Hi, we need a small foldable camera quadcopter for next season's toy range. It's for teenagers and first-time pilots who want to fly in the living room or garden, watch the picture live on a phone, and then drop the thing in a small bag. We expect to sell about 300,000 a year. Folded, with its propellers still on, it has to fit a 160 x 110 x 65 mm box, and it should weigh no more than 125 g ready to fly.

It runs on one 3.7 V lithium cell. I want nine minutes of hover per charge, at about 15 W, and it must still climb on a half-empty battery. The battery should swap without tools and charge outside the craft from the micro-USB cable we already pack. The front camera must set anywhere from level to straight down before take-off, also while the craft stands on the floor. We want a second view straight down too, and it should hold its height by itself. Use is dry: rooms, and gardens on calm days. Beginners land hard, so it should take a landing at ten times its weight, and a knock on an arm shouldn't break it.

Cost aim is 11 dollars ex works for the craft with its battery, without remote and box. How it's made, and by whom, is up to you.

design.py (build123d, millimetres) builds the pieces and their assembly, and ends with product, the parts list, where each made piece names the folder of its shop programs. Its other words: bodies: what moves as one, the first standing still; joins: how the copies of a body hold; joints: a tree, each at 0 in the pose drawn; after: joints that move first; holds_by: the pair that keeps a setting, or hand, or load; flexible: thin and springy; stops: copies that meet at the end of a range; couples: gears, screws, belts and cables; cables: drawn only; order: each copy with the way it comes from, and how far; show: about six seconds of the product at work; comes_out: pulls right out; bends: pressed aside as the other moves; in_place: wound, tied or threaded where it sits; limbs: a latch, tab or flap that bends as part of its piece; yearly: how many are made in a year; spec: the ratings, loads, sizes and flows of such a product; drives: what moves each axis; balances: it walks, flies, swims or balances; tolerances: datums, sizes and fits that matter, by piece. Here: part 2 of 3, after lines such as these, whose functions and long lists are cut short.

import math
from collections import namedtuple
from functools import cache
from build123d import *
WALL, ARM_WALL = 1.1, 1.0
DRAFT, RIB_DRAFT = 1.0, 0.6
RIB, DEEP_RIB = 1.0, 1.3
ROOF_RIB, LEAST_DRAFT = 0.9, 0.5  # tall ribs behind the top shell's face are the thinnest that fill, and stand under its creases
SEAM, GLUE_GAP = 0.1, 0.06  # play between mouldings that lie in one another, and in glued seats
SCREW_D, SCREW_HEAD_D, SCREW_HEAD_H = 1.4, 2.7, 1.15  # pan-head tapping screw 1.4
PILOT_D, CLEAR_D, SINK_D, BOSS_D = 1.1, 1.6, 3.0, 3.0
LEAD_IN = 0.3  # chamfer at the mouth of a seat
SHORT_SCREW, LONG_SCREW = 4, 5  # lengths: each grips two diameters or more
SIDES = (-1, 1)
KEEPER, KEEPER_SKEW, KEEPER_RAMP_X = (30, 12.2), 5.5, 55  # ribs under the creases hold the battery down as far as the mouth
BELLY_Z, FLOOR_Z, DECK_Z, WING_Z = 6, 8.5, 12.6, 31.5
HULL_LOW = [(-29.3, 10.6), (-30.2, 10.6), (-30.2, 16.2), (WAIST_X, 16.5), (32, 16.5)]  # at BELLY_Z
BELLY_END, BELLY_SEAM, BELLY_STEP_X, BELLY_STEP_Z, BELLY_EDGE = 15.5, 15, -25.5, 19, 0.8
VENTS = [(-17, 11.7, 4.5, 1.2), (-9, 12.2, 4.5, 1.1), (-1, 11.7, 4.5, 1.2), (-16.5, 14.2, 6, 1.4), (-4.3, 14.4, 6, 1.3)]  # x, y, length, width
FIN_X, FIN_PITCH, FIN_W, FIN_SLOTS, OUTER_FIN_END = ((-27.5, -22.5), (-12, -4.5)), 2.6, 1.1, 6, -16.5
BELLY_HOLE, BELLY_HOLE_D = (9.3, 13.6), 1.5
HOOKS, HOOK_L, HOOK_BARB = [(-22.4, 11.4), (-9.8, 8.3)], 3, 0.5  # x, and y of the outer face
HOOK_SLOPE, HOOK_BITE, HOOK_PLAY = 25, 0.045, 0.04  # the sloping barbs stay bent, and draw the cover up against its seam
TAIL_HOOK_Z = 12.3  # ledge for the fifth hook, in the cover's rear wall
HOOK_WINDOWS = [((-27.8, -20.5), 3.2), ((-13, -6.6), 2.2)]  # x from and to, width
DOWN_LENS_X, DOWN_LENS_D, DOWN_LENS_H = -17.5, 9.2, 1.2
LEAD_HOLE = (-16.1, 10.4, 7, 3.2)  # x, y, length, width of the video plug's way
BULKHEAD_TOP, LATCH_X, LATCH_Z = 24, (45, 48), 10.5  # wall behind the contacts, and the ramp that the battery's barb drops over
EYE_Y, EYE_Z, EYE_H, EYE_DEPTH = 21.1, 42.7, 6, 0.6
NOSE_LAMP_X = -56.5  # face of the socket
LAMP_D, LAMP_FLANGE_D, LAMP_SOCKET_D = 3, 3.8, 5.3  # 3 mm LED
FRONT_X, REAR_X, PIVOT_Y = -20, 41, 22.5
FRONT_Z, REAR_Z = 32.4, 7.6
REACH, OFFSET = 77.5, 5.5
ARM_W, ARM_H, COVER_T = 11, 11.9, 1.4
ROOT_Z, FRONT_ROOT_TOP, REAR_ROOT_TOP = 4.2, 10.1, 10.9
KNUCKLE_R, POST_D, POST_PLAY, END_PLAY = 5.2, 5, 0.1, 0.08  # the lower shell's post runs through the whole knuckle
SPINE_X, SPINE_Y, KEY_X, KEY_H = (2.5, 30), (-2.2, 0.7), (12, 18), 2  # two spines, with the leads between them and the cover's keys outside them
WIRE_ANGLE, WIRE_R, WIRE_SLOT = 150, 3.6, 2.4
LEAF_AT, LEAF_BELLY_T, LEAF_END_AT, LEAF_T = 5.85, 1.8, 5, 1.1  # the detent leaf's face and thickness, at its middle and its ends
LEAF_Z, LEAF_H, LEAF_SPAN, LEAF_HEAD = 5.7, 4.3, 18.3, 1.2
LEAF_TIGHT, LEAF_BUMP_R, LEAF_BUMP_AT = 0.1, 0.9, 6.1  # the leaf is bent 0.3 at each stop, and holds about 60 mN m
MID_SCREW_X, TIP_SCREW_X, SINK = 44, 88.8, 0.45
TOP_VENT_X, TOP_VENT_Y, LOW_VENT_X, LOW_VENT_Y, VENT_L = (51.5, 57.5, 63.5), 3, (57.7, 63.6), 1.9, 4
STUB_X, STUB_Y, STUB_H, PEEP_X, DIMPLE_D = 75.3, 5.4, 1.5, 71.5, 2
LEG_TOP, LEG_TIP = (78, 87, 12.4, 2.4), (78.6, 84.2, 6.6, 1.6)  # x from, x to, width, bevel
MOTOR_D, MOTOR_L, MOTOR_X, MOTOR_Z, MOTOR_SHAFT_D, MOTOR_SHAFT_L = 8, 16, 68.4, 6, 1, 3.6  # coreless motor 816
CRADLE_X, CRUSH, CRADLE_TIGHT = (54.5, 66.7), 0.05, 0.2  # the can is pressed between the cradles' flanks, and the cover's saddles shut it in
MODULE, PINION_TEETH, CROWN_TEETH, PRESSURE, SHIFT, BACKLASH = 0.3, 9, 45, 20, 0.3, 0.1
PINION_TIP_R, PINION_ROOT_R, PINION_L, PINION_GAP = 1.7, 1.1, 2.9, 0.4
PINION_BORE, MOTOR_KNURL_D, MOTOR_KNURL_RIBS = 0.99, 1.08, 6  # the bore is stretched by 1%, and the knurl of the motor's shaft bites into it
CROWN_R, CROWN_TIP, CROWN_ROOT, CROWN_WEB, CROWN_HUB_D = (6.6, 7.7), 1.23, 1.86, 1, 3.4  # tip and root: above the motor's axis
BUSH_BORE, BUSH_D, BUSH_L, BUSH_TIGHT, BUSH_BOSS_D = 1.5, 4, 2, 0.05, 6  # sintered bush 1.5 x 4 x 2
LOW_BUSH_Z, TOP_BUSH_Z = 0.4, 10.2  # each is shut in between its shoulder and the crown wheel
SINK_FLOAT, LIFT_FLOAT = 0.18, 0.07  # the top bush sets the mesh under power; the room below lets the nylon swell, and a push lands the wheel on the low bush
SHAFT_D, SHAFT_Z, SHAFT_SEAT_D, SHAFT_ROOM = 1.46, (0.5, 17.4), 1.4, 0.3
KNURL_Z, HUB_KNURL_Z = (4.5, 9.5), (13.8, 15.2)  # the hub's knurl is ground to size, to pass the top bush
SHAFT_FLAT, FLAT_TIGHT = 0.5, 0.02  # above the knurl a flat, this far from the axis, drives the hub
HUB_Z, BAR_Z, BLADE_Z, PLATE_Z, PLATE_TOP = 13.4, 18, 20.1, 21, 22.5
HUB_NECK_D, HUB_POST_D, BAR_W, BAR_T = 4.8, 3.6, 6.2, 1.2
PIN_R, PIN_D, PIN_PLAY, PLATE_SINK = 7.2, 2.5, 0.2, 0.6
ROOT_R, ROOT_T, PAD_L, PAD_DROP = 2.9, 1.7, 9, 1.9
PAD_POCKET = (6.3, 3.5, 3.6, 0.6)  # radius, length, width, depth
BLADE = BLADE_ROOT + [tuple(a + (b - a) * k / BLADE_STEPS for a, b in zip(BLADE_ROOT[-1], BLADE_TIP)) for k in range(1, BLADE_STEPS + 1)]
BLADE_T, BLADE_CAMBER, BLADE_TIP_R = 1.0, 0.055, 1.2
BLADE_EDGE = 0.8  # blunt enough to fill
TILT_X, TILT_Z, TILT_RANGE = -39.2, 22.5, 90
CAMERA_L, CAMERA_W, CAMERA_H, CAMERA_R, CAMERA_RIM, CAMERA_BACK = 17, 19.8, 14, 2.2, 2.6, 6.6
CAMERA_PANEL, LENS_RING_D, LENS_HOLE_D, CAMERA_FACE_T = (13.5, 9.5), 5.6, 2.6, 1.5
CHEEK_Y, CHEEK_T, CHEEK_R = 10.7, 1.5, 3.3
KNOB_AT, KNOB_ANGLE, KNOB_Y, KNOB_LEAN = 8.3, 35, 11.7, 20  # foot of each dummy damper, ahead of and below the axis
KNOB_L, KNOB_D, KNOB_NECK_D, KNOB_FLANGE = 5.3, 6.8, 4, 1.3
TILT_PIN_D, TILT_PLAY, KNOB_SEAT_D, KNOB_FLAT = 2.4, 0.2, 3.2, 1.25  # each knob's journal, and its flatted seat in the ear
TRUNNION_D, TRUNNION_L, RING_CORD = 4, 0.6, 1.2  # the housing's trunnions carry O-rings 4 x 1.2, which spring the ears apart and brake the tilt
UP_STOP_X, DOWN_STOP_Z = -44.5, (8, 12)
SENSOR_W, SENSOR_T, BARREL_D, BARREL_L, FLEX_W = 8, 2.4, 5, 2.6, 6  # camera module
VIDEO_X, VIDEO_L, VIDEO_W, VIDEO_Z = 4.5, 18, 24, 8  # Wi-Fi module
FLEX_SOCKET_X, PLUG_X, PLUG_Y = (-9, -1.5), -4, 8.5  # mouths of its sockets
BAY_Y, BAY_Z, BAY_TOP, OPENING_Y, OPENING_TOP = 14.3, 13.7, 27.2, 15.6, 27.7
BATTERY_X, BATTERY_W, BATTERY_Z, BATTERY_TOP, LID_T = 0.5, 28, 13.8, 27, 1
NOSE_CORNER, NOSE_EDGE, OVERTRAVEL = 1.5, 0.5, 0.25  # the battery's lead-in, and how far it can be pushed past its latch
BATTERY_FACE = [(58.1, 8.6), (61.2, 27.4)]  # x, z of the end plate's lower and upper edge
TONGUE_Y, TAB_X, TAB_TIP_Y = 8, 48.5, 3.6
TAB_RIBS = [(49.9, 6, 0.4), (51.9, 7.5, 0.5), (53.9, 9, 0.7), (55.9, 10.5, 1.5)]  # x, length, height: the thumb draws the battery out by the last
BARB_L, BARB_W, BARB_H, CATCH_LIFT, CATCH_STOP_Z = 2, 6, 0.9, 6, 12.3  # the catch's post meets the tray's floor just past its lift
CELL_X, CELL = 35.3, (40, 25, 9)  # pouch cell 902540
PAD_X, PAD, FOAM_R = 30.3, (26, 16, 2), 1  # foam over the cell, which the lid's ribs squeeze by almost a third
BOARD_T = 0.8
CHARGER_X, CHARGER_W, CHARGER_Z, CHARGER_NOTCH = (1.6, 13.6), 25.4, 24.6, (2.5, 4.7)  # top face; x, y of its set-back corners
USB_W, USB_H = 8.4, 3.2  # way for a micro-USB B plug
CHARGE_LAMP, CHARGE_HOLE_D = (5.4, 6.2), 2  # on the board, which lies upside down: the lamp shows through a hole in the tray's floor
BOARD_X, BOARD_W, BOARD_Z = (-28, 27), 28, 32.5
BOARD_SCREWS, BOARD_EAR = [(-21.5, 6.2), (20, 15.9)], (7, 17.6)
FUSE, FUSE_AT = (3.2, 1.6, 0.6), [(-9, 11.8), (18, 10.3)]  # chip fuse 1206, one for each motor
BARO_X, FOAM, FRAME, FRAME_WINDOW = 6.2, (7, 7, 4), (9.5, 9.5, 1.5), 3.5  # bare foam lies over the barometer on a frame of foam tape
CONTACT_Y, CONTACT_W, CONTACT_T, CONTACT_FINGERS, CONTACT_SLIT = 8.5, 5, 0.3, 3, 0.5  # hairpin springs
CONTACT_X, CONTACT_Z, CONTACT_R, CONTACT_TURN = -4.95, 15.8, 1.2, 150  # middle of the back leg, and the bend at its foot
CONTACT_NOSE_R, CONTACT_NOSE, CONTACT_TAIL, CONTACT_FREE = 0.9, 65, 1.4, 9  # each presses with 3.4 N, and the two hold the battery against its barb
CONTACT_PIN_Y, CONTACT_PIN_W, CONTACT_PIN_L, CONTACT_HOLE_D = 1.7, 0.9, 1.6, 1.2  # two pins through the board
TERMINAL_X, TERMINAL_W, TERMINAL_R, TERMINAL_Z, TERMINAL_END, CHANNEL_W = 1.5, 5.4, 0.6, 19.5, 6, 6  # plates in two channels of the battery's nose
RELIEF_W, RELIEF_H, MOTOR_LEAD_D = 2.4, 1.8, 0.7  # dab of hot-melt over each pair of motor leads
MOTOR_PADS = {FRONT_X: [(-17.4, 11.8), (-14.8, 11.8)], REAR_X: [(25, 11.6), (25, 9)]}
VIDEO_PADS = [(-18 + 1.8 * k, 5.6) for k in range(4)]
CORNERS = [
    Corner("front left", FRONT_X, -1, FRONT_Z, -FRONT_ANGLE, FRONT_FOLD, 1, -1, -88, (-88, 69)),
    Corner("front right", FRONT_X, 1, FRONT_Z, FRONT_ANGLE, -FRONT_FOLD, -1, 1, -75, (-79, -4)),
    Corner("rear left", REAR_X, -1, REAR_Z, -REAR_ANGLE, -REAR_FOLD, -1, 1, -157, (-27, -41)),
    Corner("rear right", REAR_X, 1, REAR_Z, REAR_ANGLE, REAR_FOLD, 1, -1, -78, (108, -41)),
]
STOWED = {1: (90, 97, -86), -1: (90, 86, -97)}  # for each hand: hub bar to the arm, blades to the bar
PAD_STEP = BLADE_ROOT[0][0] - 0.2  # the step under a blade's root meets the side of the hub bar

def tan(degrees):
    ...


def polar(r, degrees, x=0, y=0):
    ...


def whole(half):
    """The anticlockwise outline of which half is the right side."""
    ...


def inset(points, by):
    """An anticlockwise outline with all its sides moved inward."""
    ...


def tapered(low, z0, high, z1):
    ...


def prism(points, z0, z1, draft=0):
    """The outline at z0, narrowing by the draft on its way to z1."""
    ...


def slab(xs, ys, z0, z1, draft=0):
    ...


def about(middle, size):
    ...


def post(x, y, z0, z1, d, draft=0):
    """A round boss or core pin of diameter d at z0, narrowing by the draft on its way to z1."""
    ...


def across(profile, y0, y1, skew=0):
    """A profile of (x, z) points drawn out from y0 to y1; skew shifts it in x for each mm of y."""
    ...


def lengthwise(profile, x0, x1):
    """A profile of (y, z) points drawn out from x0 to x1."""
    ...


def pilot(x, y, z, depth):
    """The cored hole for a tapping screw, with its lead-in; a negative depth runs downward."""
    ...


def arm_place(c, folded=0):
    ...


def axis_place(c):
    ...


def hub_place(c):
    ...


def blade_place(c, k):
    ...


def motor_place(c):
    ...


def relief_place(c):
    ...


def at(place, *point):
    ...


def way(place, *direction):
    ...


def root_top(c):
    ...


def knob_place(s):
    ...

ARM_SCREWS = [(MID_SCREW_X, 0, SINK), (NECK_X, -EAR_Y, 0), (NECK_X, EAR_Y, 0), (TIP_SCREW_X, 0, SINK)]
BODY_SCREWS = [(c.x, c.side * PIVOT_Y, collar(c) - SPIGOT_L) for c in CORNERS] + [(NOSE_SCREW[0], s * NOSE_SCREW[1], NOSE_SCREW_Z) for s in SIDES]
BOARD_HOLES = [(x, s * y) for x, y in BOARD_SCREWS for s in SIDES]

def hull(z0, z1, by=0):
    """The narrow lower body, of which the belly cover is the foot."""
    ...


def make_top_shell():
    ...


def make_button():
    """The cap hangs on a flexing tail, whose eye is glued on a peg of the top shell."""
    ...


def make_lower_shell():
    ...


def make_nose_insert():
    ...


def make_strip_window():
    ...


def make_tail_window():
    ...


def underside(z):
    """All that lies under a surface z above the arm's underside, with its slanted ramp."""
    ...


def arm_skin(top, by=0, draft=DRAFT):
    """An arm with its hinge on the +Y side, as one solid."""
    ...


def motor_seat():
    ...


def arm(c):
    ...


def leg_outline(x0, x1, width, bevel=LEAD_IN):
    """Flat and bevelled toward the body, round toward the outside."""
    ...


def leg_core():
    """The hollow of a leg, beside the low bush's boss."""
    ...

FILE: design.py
def cover(c):
    with BuildPart() as part:
        add(arm_skin(root_top(c), draft=0) & underside(COVER_T))
        add(underside(0), mode=Mode.SUBTRACT)
        add([post(REACH, 0, 0, -1.2, BUSH_BOSS_D - 0.6, 5), post(REACH, 0, COVER_T, LOW_BUSH_Z + BUSH_L, BUSH_BOSS_D)])
        add(post(REACH, 0, -1.2, -0.8, DIMPLE_D, 20), mode=Mode.SUBTRACT)
        for s in SIDES:
            add([slab(about(STUB_X, 3), about(s * STUB_Y, 1.2), 0, -STUB_H, 3), slab(about(STUB_X + 0.5, 1.2), about(s * STUB_Y, 3), 0, -STUB_H, 3)])
        if c.x == FRONT_X:
            add(Solid.make_loft([Pos(0, 0, -FRONT_Z) * leg_outline(*LEG_TIP), leg_outline(*LEG_TOP)], ruled=True))
            fillet(part.faces().sort_by(Axis.Z)[0].edges(), 0.6)
            add(leg_core(), mode=Mode.SUBTRACT)

        # saddles for the motor, lips that locate the cover, and keys that make it bear the root's load with the arm
        room = ARM_W / 2 - ARM_WALL - SEAM - 0.05
        add([slab(about(x, RIB), (-3.3, 3.3), COVER_T, MOTOR_Z - 1.7) - motor_seat() for x in CRADLE_X])
        add([slab((32, 40), (s * room, s * (room - RIB)), COVER_T, COVER_T + 1) for s in SIDES])
        (x0, x1), z0, z1 = KEY_X, ROOT_Z + COVER_T, ROOT_Z + COVER_T + KEY_H
        key = [(x0, z0), (x1, z0), (x1, z1 - LEAD_IN), (x1 - LEAD_IN, z1), (x0 + LEAD_IN, z1), (x0, z1 - LEAD_IN)]
        add([across(key, y + s * (WALL / 2 + 2 * SEAM), y + s * (WALL / 2 + 2 * SEAM + DEEP_RIB)) for y, s in zip(SPINE_Y, SIDES)])
        add([post(REACH, 0, LOW_BUSH_Z, LOW_BUSH_Z + BUSH_L, BUSH_D - BUSH_TIGHT), post(REACH, 0, LOW_BUSH_Z + BUSH_L, LOW_BUSH_Z + BUSH_L - 0.3, BUSH_D + 0.3, 35), post(REACH, 0, SHAFT_Z[0] - SHAFT_ROOM, LOW_BUSH_Z, BUSH_BORE + 0.5)], mode=Mode.SUBTRACT)
        with BuildSketch():
            with Locations(*[(x, y) for x, y, z in ARM_SCREWS]):
                Circle(CLEAR_D / 2)
            with Locations(*[(x, s * LOW_VENT_Y) for x in LOW_VENT_X for s in SIDES]):
                SlotOverall(VENT_L, 1.9)
            with Locations((PEEP_X, 0), (11, -1.5)):
                Circle(0.6)
            with Locations((0, OFFSET)):
                Circle((POST_D + POST_PLAY) / 2)
        extrude(amount=ROOT_Z + COVER_T, mode=Mode.SUBTRACT)
        add([post(x, y, 0, z, SINK_D - 0.1) for x, y, z in ARM_SCREWS if z], mode=Mode.SUBTRACT)
        add(post(0, OFFSET, ROOT_Z, ROOT_Z + 0.2, POST_D + POST_PLAY + 0.3, 40), mode=Mode.SUBTRACT)
    return part.part


def handed(shape, c):
    with BuildPart() as part:
        add(shape)
        if c.hand < 0:
            mirror(about=Plane.XZ, mode=Mode.REPLACE)
    return part.part


@cache
def front_pair():
    return arm(CORNERS[0]), cover(CORNERS[0])


@cache
def rear_pair():
    return arm(CORNERS[3]), cover(CORNERS[3])


def make_front_left_arm():
    return handed(front_pair()[0], CORNERS[0])


def make_front_right_arm():
    return handed(front_pair()[0], CORNERS[1])


def make_rear_left_arm():
    return handed(rear_pair()[0], CORNERS[2])


def make_rear_right_arm():
    return handed(rear_pair()[0], CORNERS[3])


def make_front_left_cover():
    return handed(front_pair()[1], CORNERS[0])


def make_front_right_cover():
    return handed(front_pair()[1], CORNERS[1])


def make_rear_left_cover():
    return handed(rear_pair()[1], CORNERS[2])


def make_rear_right_cover():
    return handed(rear_pair()[1], CORNERS[3])


def make_detent_leaf():
    """Lies beside a knuckle, whose axis is Z."""
    head, free = (LEAF_SPAN + DEEP_RIB) / 2 + 0.15, (LEAF_SPAN - DEEP_RIB) / 2 - 0.4
    face = [(0, LEAF_AT), (free, LEAF_END_AT), (head, LEAF_END_AT), (head, LEAF_END_AT - LEAF_HEAD), (head + RIB, LEAF_END_AT - LEAF_HEAD)]
    back = [(head + RIB, LEAF_END_AT + LEAF_T), (free, LEAF_END_AT + LEAF_T), (0, LEAF_AT + LEAF_BELLY_T)]
    half = face + back
    with BuildPart() as leaf:
        with BuildSketch():
            Polygon(*[(-x, -y) for x, y in half], *[(x, -y) for x, y in reversed(half) if x], align=None)
        extrude(amount=LEAF_H)
        ramp = LEAF_BUMP_R - LEAD_IN  # the arm comes down over the bump's conical end
        add([post(0, -LEAF_BUMP_AT, 0, LEAF_H - ramp, 2 * LEAF_BUMP_R), post(0, -LEAF_BUMP_AT, LEAF_H - ramp, LEAF_H, 2 * LEAF_BUMP_R, 45)])
    return leaf.part


# ---- Rotor drive
def involute(degrees):
    return tan(degrees) - math.radians(degrees)


PITCH_R = MODULE * PINION_TEETH / 2
BASE_R = PITCH_R * math.cos(math.radians(PRESSURE))
RATIO = CROWN_TEETH / PINION_TEETH


def half_tooth(r):
    """Half the angle that a pinion tooth takes at the radius r, in radians."""
    return (math.pi / 2 + 2 * SHIFT * tan(PRESSURE)) / PINION_TEETH + involute(PRESSURE) - involute(math.degrees(math.acos(min(BASE_R / r, 1))))


def make_pinion():
    radii = [BASE_R + (PINION_TIP_R - BASE_R) * k / 4 for k in range(5)]
    with BuildPart() as pinion:
        with BuildSketch(mode=Mode.PRIVATE) as tooth:
            with BuildLine():
                left, right = ([polar(r, s * math.degrees(half_tooth(r))) for r in radii] for s in SIDES)
                Spline(*left)
                Line(left[-1], right[-1])
                Spline(*right)
                Polyline(right[0], (0, 0), left[0])
            make_face()
        with BuildSketch():
            Circle(PINION_ROOT_R)
            with PolarLocations(0, PINION_TEETH, 180):
                add(tooth.sketch)
            Circle(PINION_BORE / 2, mode=Mode.SUBTRACT)
        extrude(amount=PINION_L)
    return pinion.part


def crown_section(r):
    """A crown tooth at the radius r: the rack that meshes with the pinion there."""
    rolls = r / RATIO
    slope = math.tan(math.acos(BASE_R / rolls))
    half = math.pi * r / CROWN_TEETH - rolls * half_tooth(rolls) - BACKLASH / 2
    return Wire.make_polygon([(r, s * (half + (h - rolls) * slope), MOTOR_Z + h) for s, h in ((-1, CROWN_ROOT), (-1, CROWN_TIP), (1, CROWN_TIP), (1, CROWN_ROOT))])


def make_crown_wheel():
    web, low, high, hub = MOTOR_Z + CROWN_ROOT, LOW_BUSH_Z + BUSH_L + SINK_FLOAT, TOP_BUSH_Z - LIFT_FLOAT, CROWN_HUB_D / 2
    with BuildPart() as wheel:
        with BuildSketch(Plane.XZ):
            rim = CROWN_R[1] + 0.05
            Polygon((SHAFT_SEAT_D / 2 + 0.2, low), (hub - 0.15, low), (hub, web), (rim, web), (rim, web + CROWN_WEB), (hub, web + CROWN_WEB), (hub - 0.1, high), (SHAFT_SEAT_D / 2, high), (SHAFT_SEAT_D / 2, low + 0.3), align=None)
        revolve(axis=Axis.Z)
        with PolarLocations(0, CROWN_TEETH):
            add(Solid.make_loft([crown_section(r) for r in CROWN_R], ruled=True))
    return wheel.part


def make_rotor_shaft():
    with BuildPart() as shaft:
        with BuildSketch(Plane.XY.offset(SHAFT_Z[0])):
            Circle(SHAFT_D / 2)
        extrude(amount=SHAFT_Z[1] - SHAFT_Z[0])
        chamfer(shaft.edges().filter_by(GeomType.CIRCLE), 0.15)
        add(slab((SHAFT_FLAT, 1), (-1, 1), HUB_KNURL_Z[1], SHAFT_Z[1]), mode=Mode.SUBTRACT)
    return shaft.part


def make_bush():
    with BuildPart() as bush:
        Cylinder(BUSH_D / 2, BUSH_L, align=(Align.CENTER, Align.CENTER, Align.MIN))
        chamfer(bush.edges().filter_by(GeomType.CIRCLE), 0.15)
        Hole(BUSH_BORE / 2)
    return bush.part


def make_motor_can():
    """Can, brush cap and the fixed magnet inside the winding; the front face is z = 0."""
    r, bore = MOTOR_D / 2, MOTOR_SHAFT_D / 2 + 0.03
    with BuildPart() as can:
        with BuildSketch(Plane.XZ):
            Polygon((bore, 0), (r - 0.3, 0), (r, -0.3), (r, -MOTOR_L), (0, -MOTOR_L), (0, 1.8 - MOTOR_L), (r - 0.45, 1.8 - MOTOR_L), (r - 0.45, -0.6), (r - 1.25, -0.6), (r - 1.25, -11.5), (bore, -11.5), align=None)
        revolve(axis=Axis.Z)
    return can.part


def make_motor_armature():
    """Knurled shaft, commutator and ironless winding."""
    r, shaft = MOTOR_D / 2, MOTOR_SHAFT_D / 2
    with BuildPart() as armature:
        with BuildSketch(Plane.XZ):
            Polygon((0, MOTOR_SHAFT_L), (shaft, MOTOR_SHAFT_L), (shaft, -11.6), (r - 1.1, -11.6), (r - 1.1, -1.2), (r - 0.6, -1.2), (r - 0.6, -12.6), (0.8, -12.6), (0.8, -14.1), (0, -14.1), align=None)
        revolve(axis=Axis.Z)
        with BuildSketch(Plane.XY.offset(PINION_GAP + 0.6)):
            with PolarLocations(MOTOR_KNURL_D / 2 - 0.1, MOTOR_KNURL_RIBS):
                RegularPolygon(0.1, 4)
        extrude(amount=PINION_L - 1.2)
    return armature.part


# ---- Propellers
def make_hub():
    with BuildPart() as hub:
        with BuildSketch(Plane.XY.offset(BAR_Z)):
            SlotCenterToCenter(2 * PIN_R, BAR_W - 0.2)
        extrude(amount=BAR_T)
        add([post(0, 0, BAR_Z, HUB_Z, HUB_NECK_D, 3), post(0, 0, BAR_Z + BAR_T, PLATE_Z, HUB_POST_D)])
        with BuildSketch(Plane.XY.offset(BAR_Z + BAR_T)):
            with GridLocations(2 * PIN_R, 0, 2, 1):
                Circle(PIN_D / 2)
        extrude(amount=PLATE_TOP - 0.7 - BAR_Z - BAR_T)
        chamfer(hub.faces().group_by(Axis.Z)[-1].edges(), 0.3)
        flat, z = SHAFT_FLAT - FLAT_TIGHT, HUB_KNURL_Z[1] + SEAM
        bore = post(0, 0, HUB_Z, SHAFT_Z[1], SHAFT_SEAT_D) - across([(1, z), (flat, z + 0.5), (flat, BAR_Z), (1, BAR_Z)], -1, 1)
        add([bore, post(0, 0, HUB_Z, HUB_Z + 0.3, SHAFT_SEAT_D + 0.3, 35), *pilot(0, 0, PLATE_Z, SHAFT_Z[1] - PLATE_Z)], mode=Mode.SUBTRACT)
    return hub.part


def make_hub_plate():
    with BuildPart() as plate:
        with BuildSketch(Plane.XY.offset(PLATE_Z)):
            SlotCenterToCenter(2 * PIN_R, BAR_W)
        extrude(amount=PLATE_TOP - PLATE_Z)
        fillet(plate.faces().sort_by(Axis.Z)[-1].edges(), 0.4)
        with BuildSketch(Plane.XY.offset(PLATE_TOP)):
            Rectangle(2 * PIN_R, BAR_W - 2.2)
            Rectangle(2 * PIN_R, 1, mode=Mode.SUBTRACT)
            with GridLocations(PIN_R, 0, 3, 1):
                Circle(2.2, mode=Mode.SUBTRACT)
        extrude(amount=-PLATE_SINK, mode=Mode.SUBTRACT)
        with Locations((0, 0, PLATE_TOP)):
            CounterBoreHole(CLEAR_D / 2, SINK_D / 2 - 0.05, PLATE_SINK)
            with GridLocations(2 * PIN_R, 0, 2, 1):
                Hole(PIN_D / 2 + 0.05)
    return plate.part


def camber(row, lift=0, swell=0):
    """Three points of an arc across the blade, from its leading to its trailing edge."""
    r, y0, y1, z0, z1 = row
    return (r, y0, z0 + lift), (r, (y0 + y1) / 2, (z0 + z1) / 2 + BLADE_CAMBER * (y0 - y1) + lift + swell), (r, y1, z1 + lift)


@cache
def blade():
    """The anticlockwise blade, about its pin."""
    sections = []
    for row in BLADE:
        back, face = (camber(row, s * BLADE_EDGE / 2, s * (BLADE_T - BLADE_EDGE) / 2) for s in (1, -1))
        sections.append(Wire([Edge.make_three_point_arc(*back), Edge.make_line(back[2], face[2]), Edge.make_three_point_arc(*face), Edge.make_line(face[0], back[0])]))
    with BuildPart() as part:
        add(Solid.make_loft(sections))
        (r0, lead0, trail0, *_), (r1, lead1, trail1, *_) = BLADE[-2:]
        with BuildSketch(Plane.XY.offset(-10), mode=Mode.PRIVATE) as tip:  # round corners
            Polygon((r0, trail0 - 0.3), (r1 - 0.1, trail1 + 0.1), (r1 - 0.1, lead1 - 0.1), (r0, lead0 + 0.3), align=None)
            fillet(tip.vertices().group_by(Axis.X)[-1], BLADE_TIP_R)
        add(slab((r0 + 0.1, r1 + 1), (-10, 10), -9, 2) - Solid.extrude(tip.sketch.face(), (0, 0, 14)), mode=Mode.SUBTRACT)
        with BuildSketch():
            with Locations((PAD_L / 2 - ROOT_R / 2, 0)):
                SlotOverall(PAD_L + ROOT_R, 2 * ROOT_R)
        extrude(amount=ROOT_T / 2, both=True)
        with BuildSketch():
            with Locations((PAD_L / 2 - ROOT_R / 2, 0)):
                SlotOverall(PAD_L + ROOT_R, 2 * ROOT_R)
            with Locations((PAD_STEP, 0)):
                Rectangle(20, 20, align=(Align.MAX, Align.CENTER), mode=Mode.SUBTRACT)
        extrude(amount=-PAD_DROP)
        r, length, width, depth = PAD_POCKET
        with BuildSketch(Plane.XY.offset(ROOT_T / 2 - depth)):
            with Locations((r, 0)):
                RectangleRounded(length, width, 0.6)
        extrude(amount=2 * depth, mode=Mode.SUBTRACT)
        Hole((PIN_D + PIN_PLAY) / 2)
    return part.part


def make_blade_a():
    return blade()


def make_blade_b():
    with BuildPart() as part:
        add(blade())
        mirror(about=Plane.XZ, mode=Mode.REPLACE)
    return part.part

# ---- Belly module and nose camera
def belly_skin(by=0):
    with BuildPart() as skin:
        add(hull(BELLY_Z + by, BELLY_STEP_Z + by, by))
        split(bisect_by=Plane((BELLY_END - SEAM, 0, BELLY_SEAM), z_dir=(1, 0, -tan(DRAFT))).offset(-by), keep=Keep.BOTTOM)
    return skin.part


def barb_plane(point, outward):
    """The sloping underside of a barb that bears on an edge through the point."""
    return Plane(point, z_dir=Vector(0, 0, 1) - Vector(outward) * tan(HOOK_SLOPE)).offset(-HOOK_BITE)


def hook_windows():
    """Windows in the floor, through which the mould forms the hooks' outer faces and barbs."""
    windows = []
    for (x, y), (xs, width) in zip(HOOKS, HOOK_WINDOWS):
        for s in SIDES:
            window = slab(xs, (s * (y - 0.09), s * (y + width)), BELLY_Z - 1, BAY_Z + 0.5, RIB_DRAFT)
            windows.append(window.split(barb_plane((x, s * (y + HOOK_PLAY), BAY_Z), (0, s, 0)), Keep.BOTTOM))
    return windows


def tilt_bore(s, y0, y1, d):
    return Solid.make_cylinder(d / 2, y1 - y0, Plane((0, s * y0, 0), z_dir=(0, s, 0)))


def knob_seat(z0, z1, play=0):
    """The flatted seat of a knob's pin, in the knob's own place."""
    return post(0, 0, z0, z1, KNOB_SEAT_D + play) - slab((-5, -KNOB_FLAT - play / 2), (-5, 5), z0, z1)


def camera_seat(floor):
    """A boss for the barrel of a camera module, and four fins that set its square body upright."""
    side, top = SENSOR_W / 2 + 0.02, BARREL_L + 1.2
    fin = [(1, floor), (side + RIB, floor), (side + RIB, top), (side + LEAD_IN, top), (side, top - LEAD_IN), (side, BARREL_L - SEAM), (1, BARREL_L - SEAM)]
    with BuildPart() as seat:
        add(post(0, 0, floor, BARREL_L, BARREL_D + 2.2))
        for s in SIDES:
            with GridLocations(BARREL_D, 0, 2, 1):
                add(lengthwise([(s * y, z) for y, z in fin], -RIB, RIB) & slab(about(0, RIB), about(0, 2 * (side + RIB) - 0.1), top, floor, -LEAST_DRAFT))
    return seat.part


def make_belly_cover():
    floor = BELLY_Z + WALL
    with BuildPart() as part:
        add(belly_skin())
        low = part.faces().sort_by(Axis.Z)[0].edges()
        chamfer([e for e in low if e.center().X > BELLY_STEP_X], BELLY_EDGE)
        for s in SIDES:  # ears that carry the nose camera
            with BuildPart(mode=Mode.PRIVATE) as ear:
                with BuildSketch(Plane.XZ.offset(-s * (CHEEK_Y + CHEEK_T / 2))):
                    with Locations((TILT_X, TILT_Z)):
                        Circle(CHEEK_R)
                    Polygon(polar(CHEEK_R - 0.05, 205, TILT_X, TILT_Z), (-31.2, 11), (-30.4, 11), (-31.9, BELLY_STEP_Z), (-33.4, BELLY_STEP_Z), polar(CHEEK_R - 0.05, 10, TILT_X, TILT_Z), align=None)
                extrude(amount=CHEEK_T, both=True)
                add(slab((-50, -20), (s * CHEEK_Y, s * (CHEEK_Y + CHEEK_T)), TILT_Z + CHEEK_R + 0.1, 0, RIB_DRAFT), mode=Mode.INTERSECT)
            add(ear.part)
        add(belly_skin(WALL), mode=Mode.SUBTRACT)
        rim = [(BELLY_STEP_X - 1.1, BELLY_STEP_Z), (BELLY_STEP_X - 0.1, BELLY_SEAM), (20, BELLY_SEAM), (20, 25), (BELLY_STEP_X - 1.1, 25)]
        add([across(rim, -25, 25), slab((BELLY_END - 3, 20), about(0, 2 * (HULL_LOW[-1][1] - 0.2)), DECK_Z - SEAM, 25, -3)], mode=Mode.SUBTRACT)
        add([Pos(TILT_X, 0, TILT_Z) * knob_place(s) * knob_seat(CHEEK_Y - 1, CAMERA_W, GLUE_GAP) for s in SIDES], mode=Mode.SUBTRACT)

        # stop for the camera, notch for its lead, hooks, and seats of the second camera and the video module
        add(slab((TILT_X + CAMERA_H / 2 - 0.15, HULL_LOW[0][0]), about(0, 1.4), DOWN_STOP_Z[1], DOWN_STOP_Z[0], RIB_DRAFT))
        add(slab((-33, -27), (-3.5, 3.5), BELLY_STEP_Z - 2, 25), mode=Mode.SUBTRACT)
        for x, y in HOOKS:
            shoulder, tip = BAY_Z + 0.7, BAY_Z + 1.9
            side = [(y - RIB - 0.15, floor), (y + HOOK_BARB, floor), (y + HOOK_BARB, shoulder), (y - LEAD_IN, tip), (y - RIB, tip)]
            edge = [(HOOK_L / 2, floor), (HOOK_L / 2 - 0.065, shoulder), (HOOK_L / 2 - 0.5, tip)]
            face = across([(x + v, z) for v, z in edge] + [(x - v, z) for v, z in reversed(edge)], -20, 20)
            add([lengthwise([(s * v, z) for v, z in side], x - HOOK_L, x + HOOK_L) & face for s in SIDES])
        x, z = BELLY_END, TAIL_HOOK_Z
        barb = across([(x - 1.2, z - 1), (x - 0.15, z - 1), (x - 0.15, z - 0.2), (x + HOOK_BARB - SEAM, z - 0.2), (x + HOOK_BARB - SEAM, z + 0.45), (x - LEAD_IN, BAY_Z - SEAM), (x - 1.15, BAY_Z - SEAM)], *about(0, HOOK_L))
        add(barb.split(barb_plane((x, 0, z), (1, 0, 0)), Keep.TOP))
        add([slab((x - 3, x + 1), (s * HOOK_L / 2, s * (HOOK_L / 2 + WALL)), floor, BAY_Z, -LEAST_DRAFT) for s in SIDES], mode=Mode.SUBTRACT)
        add([post(DOWN_LENS_X, 0, BELLY_Z, BELLY_Z - DOWN_LENS_H, DOWN_LENS_D, 10), Pos(DOWN_LENS_X, 0, BELLY_Z) * camera_seat(WALL)])
        add([post(DOWN_LENS_X, 0, BELLY_Z, floor + 2, BARREL_D + SEAM), post(DOWN_LENS_X, 0, BELLY_Z - DOWN_LENS_H, BELLY_Z, LENS_HOLE_D + 1.8, 35)], mode=Mode.SUBTRACT)
        add([slab(about(VIDEO_X, VIDEO_L - 2), about(s * 6, 2), floor, VIDEO_Z) for s in SIDES])
        add([slab(about(VIDEO_X + 1, 4), (s * (VIDEO_W / 2 + SEAM), s * (VIDEO_W / 2 + SEAM + RIB)), floor, VIDEO_Z + 1.2) for s in SIDES])

        with BuildSketch(Plane.XY.offset(BELLY_Z)):
            for x, y, length, width in VENTS:
                with Locations((x, -y), (x, y)):
                    Rectangle(length, width)
            for x0, x1 in FIN_X:
                with Locations(((x0 + x1) / 2, 0)), GridLocations(0, FIN_PITCH, 1, FIN_SLOTS):
                    Rectangle(x1 - x0, FIN_W)
            with Locations(*[(OUTER_FIN_END, s * FIN_PITCH * (FIN_SLOTS - 1) / 2) for s in SIDES]):
                Rectangle(OUTER_FIN_END - FIN_X[0][1] - RIB, FIN_W, align=(Align.MAX, Align.CENTER))
            with Locations(*[(BELLY_HOLE[0], s * BELLY_HOLE[1]) for s in SIDES]):
                Circle(BELLY_HOLE_D / 2)
        extrude(amount=WALL, mode=Mode.SUBTRACT)
        add(hook_windows(), mode=Mode.SUBTRACT)
    return part.part


def camera_box(x0, x1, by=0):
    """The housing's rounded section, drafted toward the lens."""
    with BuildPart() as box:
        for x in (x0, x1):
            less = 2 * (by + (CAMERA_RIM - x) * tan(RIB_DRAFT))
            with BuildSketch(Plane.YZ.offset(x)):
                RectangleRounded(CAMERA_W - less, CAMERA_H - less, CAMERA_R - less / 2)
        loft(ruled=True)
    return box.part


def make_camera_housing():
    ahead = Plane.YZ.offset(-CAMERA_L)
    with BuildPart() as housing:
        add(camera_box(-CAMERA_L, CAMERA_RIM))
        fillet(housing.faces().sort_by(Axis.X)[0].edges(), 0.7)
        add(camera_box(CAMERA_FACE_T - CAMERA_L, CAMERA_RIM, WALL), mode=Mode.SUBTRACT)
        with BuildSketch(ahead):
            RectangleRounded(*CAMERA_PANEL, 1.5)
            Circle(LENS_RING_D / 2, mode=Mode.SUBTRACT)
        extrude(amount=0.4, mode=Mode.SUBTRACT)
        add(Pos(CAMERA_FACE_T - CAMERA_L, 0, 0) * Rot(0, 90, 0) * camera_seat(0))
        add([ahead.location * post(0, 0, CAMERA_FACE_T, 5, BARREL_D + SEAM), ahead.location * post(0, 0, 0, CAMERA_FACE_T, LENS_HOLE_D + 0.8, 15)], mode=Mode.SUBTRACT)
        add([tilt_bore(s, CAMERA_W / 2 - WALL / 2, CAMERA_W / 2 + TRUNNION_L, TRUNNION_D) for s in SIDES])
        add([tilt_bore(s, 5, CAMERA_W, TILT_PIN_D + TILT_PLAY) for s in SIDES], mode=Mode.SUBTRACT)
    return housing.part


def camera_barrel(by=0):
    with BuildPart() as barrel:
        with BuildSketch(Plane.XZ):
            with BuildLine():
                arc = ThreePointArc((CAMERA_RIM, -CAMERA_H / 2), (CAMERA_BACK, 0), (CAMERA_RIM, CAMERA_H / 2), mode=Mode.PRIVATE)
            with Locations((CAMERA_BACK - arc.radius, 0)):
                Circle(arc.radius - by)
        extrude(amount=CAMERA_W, both=True)
    return barrel.part


def make_camera_back():
    with BuildPart() as back:
        with BuildSketch(Plane.YZ.offset(CAMERA_RIM)):
            RectangleRounded(CAMERA_W, CAMERA_H - 0.2, CAMERA_R)
        extrude(amount=CAMERA_BACK, taper=DRAFT)
        add(camera_barrel(), mode=Mode.INTERSECT)
        add(camera_box(CAMERA_RIM - 0.8, CAMERA_RIM, WALL + SEAM / 2))  # spigot
        with BuildSketch(Plane.YZ, mode=Mode.PRIVATE) as room:
            RectangleRounded(CAMERA_W - 4 * WALL, CAMERA_H - 4 * WALL, 0.8)
        add(extrude(room.sketch, CAMERA_BACK, taper=RIB_DRAFT, mode=Mode.PRIVATE) & camera_barrel(WALL), mode=Mode.SUBTRACT)
        add(slab((0, CAMERA_RIM + RIB), about(0, FLEX_W + 0.6), -CAMERA_H, 0), mode=Mode.SUBTRACT)  # notch for the flex lead, which is glued in with the back
    return back.part


def make_camera_knob():
    """A dummy damper on a strap, which is glued on the ear's outer face. Z runs out from the craft's middle along its dry pin, the camera's pivot."""
    pin, neck, rim, ear = TILT_PIN_D / 2, KNOB_NECK_D / 2, KNOB_D / 2, CHEEK_Y + CHEEK_T
    tip = CAMERA_W / 2 - WALL - 1
    with BuildPart(mode=Mode.PRIVATE) as damper:
        with BuildSketch(Plane.XZ):
            half = [(0, 0), (rim, 0.1), (rim, KNOB_FLANGE - 0.1), (neck, KNOB_FLANGE)]
            Polygon(*half, *[(r, KNOB_L - z) for r, z in reversed(half)], align=None)
        revolve(axis=Axis.Z)
    with BuildPart() as knob:
        with BuildSketch(Plane.XY.offset(ear)):
            with Locations((KNOB_AT / 2 - 0.5, 0)):
                SlotCenterToCenter(KNOB_AT - 1, KNOB_NECK_D + 0.6)
        extrude(amount=KNOB_FLANGE)
        add([knob_seat(CHEEK_Y + 2 * SEAM, ear), post(0, 0, ear, tip + 0.5, 2 * pin), post(0, 0, tip + 0.5, tip, 2 * pin, 40)])
        add(Pos(KNOB_AT, 0, KNOB_Y) * Rot(0, -KNOB_LEAN, 0) * damper.part)
    return knob.part


def make_friction_ring():
    with BuildPart() as ring:
        Torus((TRUNNION_D + RING_CORD) / 2, RING_CORD / 2)
    return ring.part


def make_camera():
    """Camera module; the lens looks along -Z from z = 0."""
    with BuildPart() as camera:
        Cylinder(BARREL_D / 2, BARREL_L, align=(Align.CENTER, Align.CENTER, Align.MIN))
        with Locations((0, 0, BARREL_L)):
            Box(SENSOR_W, SENSOR_W, SENSOR_T, align=(Align.CENTER, Align.CENTER, Align.MIN))
        add(post(0, 0, 0, 0.4, 2, 45), mode=Mode.SUBTRACT)
    return camera.part


def make_video_module():
    """Board with its shielded chip, and the sockets for the two flex leads, one behind the other."""
    with BuildPart() as module:
        add(slab(about(0, VIDEO_L), about(0, VIDEO_W), 0, BOARD_T))
        add([slab((2.5, 8.5), (-8, 4.5), BOARD_T, 2.4), slab((PLUG_X, PLUG_X + 5), about(PLUG_Y, 6.4), BOARD_T, 3.7)] + [slab((x, x + 3), about(0, FLEX_W + 1.6), BOARD_T, 1.9) for x in FLEX_SOCKET_X])
        add(slab((PLUG_X, PLUG_X + 3.5), about(PLUG_Y, 5.1), 1.3, 3.2), mode=Mode.SUBTRACT)  # JST SH socket, 4 poles
    return module.part


def make_video_plug():
    with BuildPart() as plug:
        add([slab((PLUG_X - 1, PLUG_X + 3.5), about(PLUG_Y, 5.12), 1.29, 3.21), slab((PLUG_X - 1.4, PLUG_X), about(PLUG_Y, 6.4), 1.1, 3.4)])
    return plug.part


# ---- Battery and boards
def tab_outline(grow=0):
    """The battery's release tab, seen from below."""
    x0, x1, y0, y1 = TAB_X - grow, BATTERY_FACE[0][0] - 0.5 + 5 * grow, TAB_TIP_Y + grow, TONGUE_Y + grow
    edges = [Edge.make_three_point_arc((x0, s * y0), (x0 + 2.6, s * (y1 - 1.6)), (x0 + 6.5, s * y1)) for s in SIDES]
    back = Wire.make_polygon([(x0 + 6.5, -y1), (x1, -y1), (x1, y1), (x0 + 6.5, y1)], close=False)
    return Face(Wire([*edges, *back.edges(), Edge.make_line((x0, -y0), (x0, y0))]))


def face_x(z):
    (x0, z0), (x1, z1) = BATTERY_FACE
    return x0 + (x1 - x0) * (z - z0) / (z1 - z0)


def battery_outline(end, by=0):
    """The battery in plan, with the chamfered corners of its nose."""
    side = BATTERY_W / 2
    return inset(whole([(BATTERY_X, side - NOSE_CORNER), (BATTERY_X + NOSE_CORNER, side), (end, side)]), by)


def tray_skin(by=0):
    low, top = BATTERY_Z + by, BATTERY_TOP - LID_T + by
    return tapered(battery_outline(face_x(low) - 0.15, by + 0.15), low, battery_outline(face_x(top) - 0.3, by), top)


def channels():
    """The two channels in the battery's nose, whose floors back the terminals."""
    return [slab((-5, TERMINAL_X + CONTACT_T), about(s * CONTACT_Y, CHANNEL_W), CHARGER_Z, 0, -RIB_DRAFT) for s in SIDES]


def tab_gap(s):
    """The room between the closed floor and the tab, which a slide forms from each side."""
    x, tab, catch, floor = LATCH_X[0] - BARB_L, BATTERY_FACE[0][1] + WALL + 0.05, LATCH_Z + SEAM + RIB + 0.03, BATTERY_Z - 0.15
    gap = [(x - 3, CATCH_STOP_Z), (x + RIB, CATCH_STOP_Z), (x + RIB + 0.2, catch), (TAB_X + 1.2, catch), (TAB_X + 2.2, tab), (face_x(tab) - 1.35, tab), (face_x(floor) - 1.35, floor), (x - 3, floor)]
    wide = inset(gap, -OPENING_Y * tan(LEAST_DRAFT))
    return Solid.make_loft([Wire.make_polygon([(x, y, z) for x, z in points]) for points, y in ((gap, 0), (wide, s * OPENING_Y))], ruled=True)


def make_battery_tray():
    (_, low), (_, high) = BATTERY_FACE
    plate = lambda z0, z1: [(face_x(z0) - 1.3, z0), (face_x(z0), z0), (face_x(z1), z1), (face_x(z1) - 1.3, z1)]
    tip, barb, under, board = LATCH_X[0] - BARB_L, LATCH_X[0] - 0.03, LATCH_Z + SEAM, CHARGER_Z - BOARD_T
    with BuildPart() as tray:
        add(tray_skin())
        split(bisect_by=Plane((BATTERY_X + 0.15 + NOSE_EDGE, 0, BATTERY_Z), z_dir=(1, 0, 1)), keep=Keep.TOP)
        backs = [slab((-5, TERMINAL_X + CONTACT_T + ARM_WALL), (s * (CONTACT_Y - CHANNEL_W / 2 - ARM_WALL), s * 20), BATTERY_TOP + 1, 0, -RIB_DRAFT) for s in SIDES]
        add([tray_skin(ARM_WALL) - backs, *channels()], mode=Mode.SUBTRACT)
        add(across(plate(BAY_Z - 0.1, high - 0.4)[:3] + [(face_x(high), high), (face_x(high) - 0.9, high), (face_x(high - 0.4) - 1.3, high - 0.4)], -20, 20) & slab((50, 70), about(0, 2 * OPENING_Y - 0.4), high, 0, RIB_DRAFT))
        add(across(plate(low, BAY_Z), -20, 20) & slab((50, 70), about(0, 2 * TONGUE_Y + 0.3), BAY_Z, 0, RIB_DRAFT))
        with BuildSketch(Plane.XY.offset(low)):
            add(tab_outline())
        extrude(amount=WALL + SEAM)
        add([slab(about(x, RIB), about(0, length), low, low - height) for x, length, height in TAB_RIBS])
        catch = [(TAB_X, low + 0.5), (TAB_X + 2.4, low + 0.5), (TAB_X + 2.4, BAY_Z - 0.5), (tip, BAY_Z - 0.5), (tip, under), (barb - 0.5, under - BARB_H), (barb, under - BARB_H), (barb, under), (TAB_X, under)]
        add([across(catch, *about(0, BARB_W)), slab((tip - 2, face_x(BATTERY_Z) - 0.5), about(0, BATTERY_W - 0.5), BATTERY_Z + SEAM, BAY_Z - SEAM)])  # the catch, and the floor's draft over it
        add([tab_gap(s) for s in SIDES], mode=Mode.SUBTRACT)

        # ledges under the board, stops that take the plug's push, and notches for the board and the plug
        add([slab(about(CHARGER_X[1] - 0.3, RIB), (s * (CHARGER_W / 2 - 1), s * (BATTERY_W / 2 - 0.6)), board, BATTERY_Z + 0.5, -RIB_DRAFT) for s in SIDES])
        add([slab((CHARGER_X[1] + 0.1, CHARGER_X[1] + 0.1 + RIB), (s * (CHARGER_W / 2 - 2), s * (BATTERY_W / 2 - 0.6)), CHARGER_Z, BATTERY_Z + 0.5, -RIB_DRAFT) for s in SIDES])
        notches = [((-1, 4), USB_W, board - USB_H), ((-1, 4), 2 * CONTACT_Y + CHANNEL_W + SEAM, board), ((CHARGER_NOTCH[0] - SEAM, 4), CHARGER_W + 2 * SEAM, board)]
        add([slab(xs, about(0, width), z, 30, -RIB_DRAFT) for xs, width, z in notches], mode=Mode.SUBTRACT)
        add(post(CHARGE_LAMP[0], -CHARGE_LAMP[1], BATTERY_Z, BATTERY_Z + ARM_WALL, CHARGE_HOLE_D), mode=Mode.SUBTRACT)
    return tray.part


def make_battery_lid():
    rim, inner = BATTERY_TOP - LID_T, BATTERY_W / 2 - ARM_WALL - SEAM
    with BuildPart() as lid:
        add(prism(battery_outline(face_x(rim) - 1.35), rim, BATTERY_TOP))
        chamfer(lid.faces().sort_by(Axis.Z)[-1].edges().sort_by(Axis.X)[0], NOSE_EDGE)
        # lips that locate it, and ribs that hold the cell, the board and its terminals down
        add([slab(about(PAD_X, PAD[0]), about(s * PAD[1] / 4, RIB), rim, rim - 0.8) for s in SIDES])
        add([slab((CHARGER_X[1] + 2, 57), (s * inner, s * (inner - RIB)), rim, rim - 1) for s in SIDES])
        add([slab((CHARGER_NOTCH[0] + RIB / 2, CHARGER_X[1]), (s * inner, s * (inner - DEEP_RIB)), rim, CHARGER_Z) for s in SIDES])
        add([slab((CHARGER_NOTCH[0] + RIB / 2, CHARGER_NOTCH[0] + 1.5 * RIB), (s * inner, s * (CONTACT_Y - TERMINAL_W / 2)), rim, CHARGER_Z + CONTACT_T) for s in SIDES])
    return lid.part


def make_cell():
    with BuildPart() as cell:
        Box(*CELL, align=(Align.CENTER, Align.CENTER, Align.MIN))
        fillet(cell.edges().filter_by(Axis.X), 1.5)
    return cell.part


def make_cell_pad():
    with BuildPart() as pad:
        with BuildSketch():
            RectangleRounded(*PAD[:2], FOAM_R)
        extrude(amount=PAD[2])
    return pad.part


def make_barometer_foam():
    with BuildPart() as foam:
        with BuildSketch():
            RectangleRounded(*FOAM[:2], FOAM_R)
        extrude(amount=FOAM[2])
    return foam.part


def make_barometer_frame():
    with BuildPart() as frame:
        with BuildSketch():
            RectangleRounded(*FRAME[:2], FOAM_R)
            RectangleRounded(FRAME_WINDOW, FRAME_WINDOW, FOAM_R / 2, mode=Mode.SUBTRACT)
        extrude(amount=FRAME[2])
    return frame.part


def charger_outline():
    (x0, x1), (x, y) = CHARGER_X, CHARGER_NOTCH
    return whole([(x0, y), (x, y + x - x0), (x, CHARGER_W / 2), (x1, CHARGER_W / 2)])


def make_battery_board():
    with BuildPart() as board:
        with BuildSketch():
            Polygon(*charger_outline(), align=None)
        extrude(amount=BOARD_T)
    return board.part


def make_battery_terminal():
    """A plate on the battery's nose, whose foot is soldered on the battery's board."""
    with BuildPart() as terminal:
        with BuildSketch(Plane.XZ):
            with BuildLine():
                face = Line((TERMINAL_X + CONTACT_T / 2, TERMINAL_Z), (TERMINAL_X + CONTACT_T / 2, CHARGER_Z - TERMINAL_R))
                bend = JernArc(face @ 1, face % 1, TERMINAL_R + CONTACT_T / 2, -90)
                Line(bend @ 1, (TERMINAL_END, CHARGER_Z + CONTACT_T / 2))
            trace(line_width=CONTACT_T)
        extrude(amount=TERMINAL_W / 2, both=True)
    return terminal.part


def board_outline():
    (x0, x1), y, ear = BOARD_X, BOARD_W / 2, BOARD_SCREWS[1][0]
    length, tip = BOARD_EAR
    return whole([(x0, y - 1.5), (x0 + 1.5, y), (ear - length / 2 - 1.5, y), (ear - length / 2, tip), (ear + length / 2, tip), (ear + length / 2 + 1.5, y), (x1, y)])


def make_flight_board():
    with BuildPart() as board:
        with BuildSketch():
            Polygon(*board_outline(), align=None)
            with Locations(*BOARD_HOLES):
                Circle(CLEAR_D / 2, mode=Mode.SUBTRACT)
            with Locations(*[hole for s in SIDES for hole in contact_holes(s)]):
                Circle(CONTACT_HOLE_D / 2, mode=Mode.SUBTRACT)
        extrude(amount=BOARD_T)
    return board.part


def contact_leg():
    """The straight length of the contact's sloping leg, which brings its nose to the terminal."""
    lean = math.radians(180 - CONTACT_TURN)
    bends = (CONTACT_R + CONTACT_T / 2) * (1 + math.cos(lean)) + (CONTACT_NOSE_R + CONTACT_T / 2) * (1 - math.cos(lean))
    return (TERMINAL_X - CONTACT_T / 2 - CONTACT_X - bends) / math.sin(lean)


def contact_slits():
    """The y of the slits between the contact's fingers."""
    pitch = (CONTACT_W + CONTACT_SLIT) / CONTACT_FINGERS
    return [(k - CONTACT_FINGERS / 2) * pitch for k in range(1, CONTACT_FINGERS)]


def contact_holes(side):
    return [(CONTACT_X, side * CONTACT_Y + s * CONTACT_PIN_Y) for s in SIDES]


def make_motor_fuse():
    with BuildPart() as chip:
        Box(*FUSE, align=(Align.CENTER, Align.CENTER, Align.MIN))
    return chip.part


def make_strain_relief():
    pitch = math.dist(*MOTOR_PADS[FRONT_X])
    with BuildPart() as dab:
        with BuildSketch():
            SlotCenterToCenter(pitch, RELIEF_W)
        extrude(amount=RELIEF_H, taper=10)
        with GridLocations(pitch, 0, 2, 1):
            Hole(MOTOR_LEAD_D / 2)
    return dab.part


def make_battery_contact():
    """A hairpin that hangs from the flight board by two pins and leans on the bulkhead; its three fingers press on a terminal."""
    with BuildPart() as contact:
        with BuildSketch(Plane.XZ):
            with BuildLine():
                runs = [Line((CONTACT_X, BOARD_Z + CONTACT_PIN_L), (CONTACT_X, CONTACT_Z))]
                for r, angle, length in ((CONTACT_R, CONTACT_TURN, contact_leg()), (CONTACT_NOSE_R, CONTACT_NOSE, CONTACT_TAIL)):
                    bend = JernArc(runs[-1] @ 1, runs[-1] % 1, r + CONTACT_T / 2, angle)
                    runs.append(Line(bend @ 1, bend @ 1 + (bend % 1) * length))
            trace(line_width=CONTACT_T)
        extrude(amount=CONTACT_W / 2, both=True)
        with BuildSketch(Plane.XY.offset(BOARD_Z)):
            with Locations((CONTACT_X, 0)):
                Rectangle(2, 2 * CONTACT_W)
                with GridLocations(0, 2 * CONTACT_PIN_Y, 1, 2):
                    Rectangle(2, CONTACT_PIN_W, mode=Mode.SUBTRACT)
        extrude(amount=CONTACT_PIN_L, mode=Mode.SUBTRACT)
        root = runs[1] @ 0
        leg = Pos(root.X, 0, root.Y) * Rot(0, 180 - CONTACT_TURN, 0)
        add([leg * slab((-2.3, 1), about(y, CONTACT_SLIT), CONTACT_SLIT, 15) for y in contact_slits()], mode=Mode.SUBTRACT)
    return contact.part


def make_lamp():
    """3 mm LED with its leads cut short."""
    with BuildPart() as lamp:
        add([post(0, 0, 0, 1, LAMP_FLANGE_D), post(0, 0, 1, 5.15, LAMP_D)])
        fillet(lamp.edges().sort_by(Axis.Z)[-1], 1.4)
        add([slab(about(s * 1.27, 0.5), about(0, 0.5), -4, 0) for s in SIDES])
    return lamp.part


def make_screw(length):
    with BuildPart() as screw:
        with BuildSketch(Plane.XZ):
            r, head = SCREW_D / 2, SCREW_HEAD_D / 2
            Polygon((0, -length), (0.15, -length), (r, 1.1 - length), (r, 0), (head, 0), (head, 0.65), (head - 0.4, SCREW_HEAD_H), (0, SCREW_HEAD_H), align=None)
        revolve(axis=Axis.Z)
        with BuildSketch(Plane.XY.offset(SCREW_HEAD_H)):
            Rectangle(1.5, 0.35)
            Rectangle(0.35, 1.5)
        extrude(amount=-0.6, mode=Mode.SUBTRACT)
    return screw.part


if __name__ == "__main__":
    home, upside_down = Pos(0, 0, 0), Rot(180, 0, 0)
    front_left, front_right, rear_left, rear_right = (arm_place(c) for c in CORNERS)
    tilt, video = Pos(TILT_X, 0, TILT_Z), Pos(VIDEO_X, 0, VIDEO_Z)
    leaf, can, armature, pinion, wheel, shaft, bush = make_detent_leaf(), make_motor_can(), make_motor_armature(), make_pinion(), make_crown_wheel(), make_rotor_shaft(), make_bush()
    hub, hub_plate, blade_a, blade_b = make_hub(), make_hub_plate(), make_blade_a(), make_blade_b()
    short_screw, long_screw, relief, motor_fuse = make_screw(SHORT_SCREW), make_screw(LONG_SCREW), make_strain_relief(), make_motor_fuse()
    knob, ring, camera, contact, terminal = make_camera_knob(), make_friction_ring(), make_camera(), make_battery_contact(), make_battery_terminal()
    assembly = Compound(children=[
        home * make_lower_shell(),  # Lower shell-1
        home * make_top_shell(),  # Top shell-1
        home * make_button(),  # Button-1
        home * make_nose_insert(),  # Nose insert-1
        home * make_strip_window(),  # Strip window-1
        home * make_tail_window(),  # Tail window-1
        Pos(NOSE_LAMP_X + 1, 0, EYE_Z + 0.6) * Rot(0, -90, 0) * Rot(0, 0, 90) * make_lamp(),  # Lamp-1
        *[Pos(x, y, z - WALL) * upside_down * long_screw for x, y, z in BODY_SCREWS],  # Body screw
        *[Pos(c.x, c.side * PIVOT_Y, c.z + LEAF_Z) * Rot(0, 0, 90 - 90 * c.side) * leaf for c in CORNERS],  # Detent leaf
        Pos(0, 0, BOARD_Z) * make_flight_board(),  # Flight board-1
        *[Pos(x, y, BOARD_Z + BOARD_T) * short_screw for x, y in BOARD_HOLES],  # Board screw
        Pos(BARO_X, 0, BOARD_Z + BOARD_T) * make_barometer_frame(),  # Barometer frame-1
        Pos(BARO_X, 0, BOARD_Z + BOARD_T + FRAME[2]) * make_barometer_foam(),  # Barometer foam-1
        *[Pos(0, s * CONTACT_Y, 0) * contact for s in SIDES],  # Battery contact
        *[relief_place(c) * relief for c in CORNERS],  # Strain relief
        *[Pos(x, s * y, BOARD_Z + BOARD_T) * motor_fuse for x, y in FUSE_AT for s in SIDES],  # Motor fuse
        front_left * make_front_left_arm(),  # Front left arm-1
        front_right * make_front_right_arm(),  # Front right arm-1
        rear_left * make_rear_left_arm(),  # Rear left arm-1
        rear_right * make_rear_right_arm(),  # Rear right arm-1
        front_left * make_front_left_cover(),  # Front left cover-1
        front_right * make_front_right_cover(),  # Front right cover-1
        rear_left * make_rear_left_cover(),  # Rear left cover-1
        rear_right * make_rear_right_cover(),  # Rear right cover-1
        *[arm_place(c) * Pos(*spot) * upside_down * long_screw for c in CORNERS for spot in ARM_SCREWS],  # Arm screw
        *[motor_place(c) * can for c in CORNERS],  # Motor can
        *[motor_place(c) * armature for c in CORNERS],  # Motor armature
        *[motor_place(c) * Pos(0, 0, PINION_GAP) * pinion for c in CORNERS],  # Pinion
        *[axis_place(c) * wheel for c in CORNERS],  # Crown wheel
        *[hub_place(c) * shaft for c in CORNERS],  # Rotor shaft
        *[axis_place(c) * Pos(0, 0, z) * bush for c in CORNERS for z in (TOP_BUSH_Z, LOW_BUSH_Z)],  # Bush
        *[hub_place(c) * hub for c in CORNERS],  # Hub
        *[hub_place(c) * hub_plate for c in CORNERS],  # Hub plate
        *[hub_place(c) * Pos(0, 0, PLATE_TOP - PLATE_SINK) * short_screw for c in CORNERS],  # Hub screw
        *[blade_place(c, k) * blade_a for c in CORNERS if c.spin > 0 for k in (0, 1)],  # Blade A
        *[blade_place(c, k) * blade_b for c in CORNERS if c.spin < 0 for k in (0, 1)],  # Blade B
        home * make_belly_cover(),  # Belly cover-1
        video * make_video_module(),  # Video module-1
        video * make_video_plug(),  # Video plug-1
        tilt * make_camera_housing(),  # Camera housing-1
        tilt * make_camera_back(),  # Camera back-1
        *[tilt * knob_place(s) * knob for s in SIDES],  # Camera knob
        *[tilt * Rot(-90 * s, 0, 0) * Pos(0, 0, (CAMERA_W / 2 + CHEEK_Y) / 2) * ring for s in SIDES],  # Friction ring
        tilt * Pos(CAMERA_FACE_T - CAMERA_L, 0, 0) * Rot(0, 90, 0) * camera,  # Camera-1
        Pos(DOWN_LENS_X, 0, BELLY_Z) * camera,  # Camera-2
        home * make_battery_tray(),  # Battery tray-1
        home * make_battery_lid(),  # Battery lid-1
        Pos(0, 0, CHARGER_Z) * upside_down * make_battery_board(),  # Battery board-1
        *[Pos(0, s * CONTACT_Y, 0) * terminal for s in SIDES],  # Battery terminal
        Pos(CELL_X, 0, BATTERY_Z + ARM_WALL) * make_cell(),  # Cell-1
        Pos(PAD_X, 0, BATTERY_Z + ARM_WALL + CELL[2]) * make_cell_pad(),  # Cell pad-1
    ])


def motor_leads(c):
    """Both leads of a motor: along the arm, between its spines, round the hinge post, up through the knuckle and, with a slack loop, to the board."""
    place, h, top, body, lane = arm_place(c), c.hand, root_top(c), f"{c.name} arm", sum(SPINE_Y) / 2
    leads = []
    for k, colour in enumerate(("red", "blue") if c.spin < 0 else ("white", "black")):
        z, r, out = 6.7 - 0.7 * k, WIRE_R - 0.2, WIRE_ANGLE + 9 - 18 * k
        ring = lambda a, r, z: (*polar(r, a, 0, OFFSET), z)
        along = lambda a: (math.sin(math.radians(a)), -math.cos(math.radians(a)), 0)
        local = [((MOTOR_X - MOTOR_L, -1.6, z), FORE), ((MID_SCREW_X, -3, z), FORE), ((SPINE_X[1] + 2, lane, z), FORE), ((SPINE_X[0] + 1, lane, z), FORE),
                 (ring(235, r, z), along(235)), (ring(out + 52, r, z), along(out + 52)), (ring(out, WIRE_R, top - 0.6), UP), (ring(out, WIRE_R, top), UP)]
        through = [[body, at(place, x, h * y, z), way(place, u, h * v, w)] for (x, y, z), (u, v, w) in local]
        (x, y), board = MOTOR_PADS[c.x][k], BOARD_Z + BOARD_T
        if c.x == FRONT_X:
            rest = [((x, 17.2, 45.6), (0, -1, 0)), ((x, 8, 41), DOWN), ((x, y, board + 2), DOWN)]
        else:  # outboard of the battery's keeper
            rest = [((37 - 1.2 * k, 20, 24.5), (0, -0.4, 1)), ((37.5 - 1.5 * k, 15.2, 31), (0, -0.3, 1)), ((KEEPER[0] + 0.5, 14.6, 40.5 - 2 * k), (-1, -0.2, 0)), ((x, y, board + 2), DOWN)]
        through += [["frame", (x, c.side * y, z), (u, c.side * v, w)] for (x, y, z), (u, v, w) in rest + [((x, y, board), DOWN)]]
        leads.append({"d": MOTOR_LEAD_D, "finish": f"{colour} plastic", "through": through})
    return leads

def video_lead(k, colour):
    """A core of the video lead. Its service loop lies ahead of the bulkhead, and lets the belly cover hang 40 lower while it is plugged in."""
    (x, y), lane, z = VIDEO_PADS[k], LEAD_HOLE[1] + 0.7 * (k - 1.5), VIDEO_Z + 2.25
    return lead(0.5, colour, "frame", ((x, y, BOARD_Z), DOWN), ((x, y - 4, 27), (0, -1, 0)), ((x, -7, 27), (0, -1, 0)), ((x, -11.5, 22.5), DOWN), ((x, -7, 18), (0, 1, 0)), ((x, lane - 4, 18), (0, 1, 0)),
                ((LEAD_HOLE[0] + 1.2 * (k - 1.5), lane, BAY_Z), DOWN), ((LEAD_HOLE[0] + 1.2 * (k - 1.5) + 3, lane, z), AFT), ((-8, lane, z), AFT), ((VIDEO_X + PLUG_X - 1.4, PLUG_Y + k - 1.5, z), AFT))


def lead(d, colour, body, *points):
    return {"d": d, "finish": f"{colour} plastic", "through": [[body, *p] if len(p) == 2 else list(p) for p in points]}


def stowed(c):
    """Joint values that lay both blades back along their arm."""
    bar, *blades = STOWED[c.hand]
    return {f"{c.name} rotor": (c.angle + bar - c.hub + 180) % 360 - 180, **{f"{c.name} blade {k + 1}": blades[k] - c.blades[k] for k in (0, 1)}}


def folding(c):
    """What is done before an arm folds: its blades are laid back, and the rear arm on its side folds before the front one."""
    rear = CORNERS[2 + (c.side > 0)]
    return stowed(c) | ({} if c is rear else stowed(rear) | {f"{rear.name} fold": rear.fold})
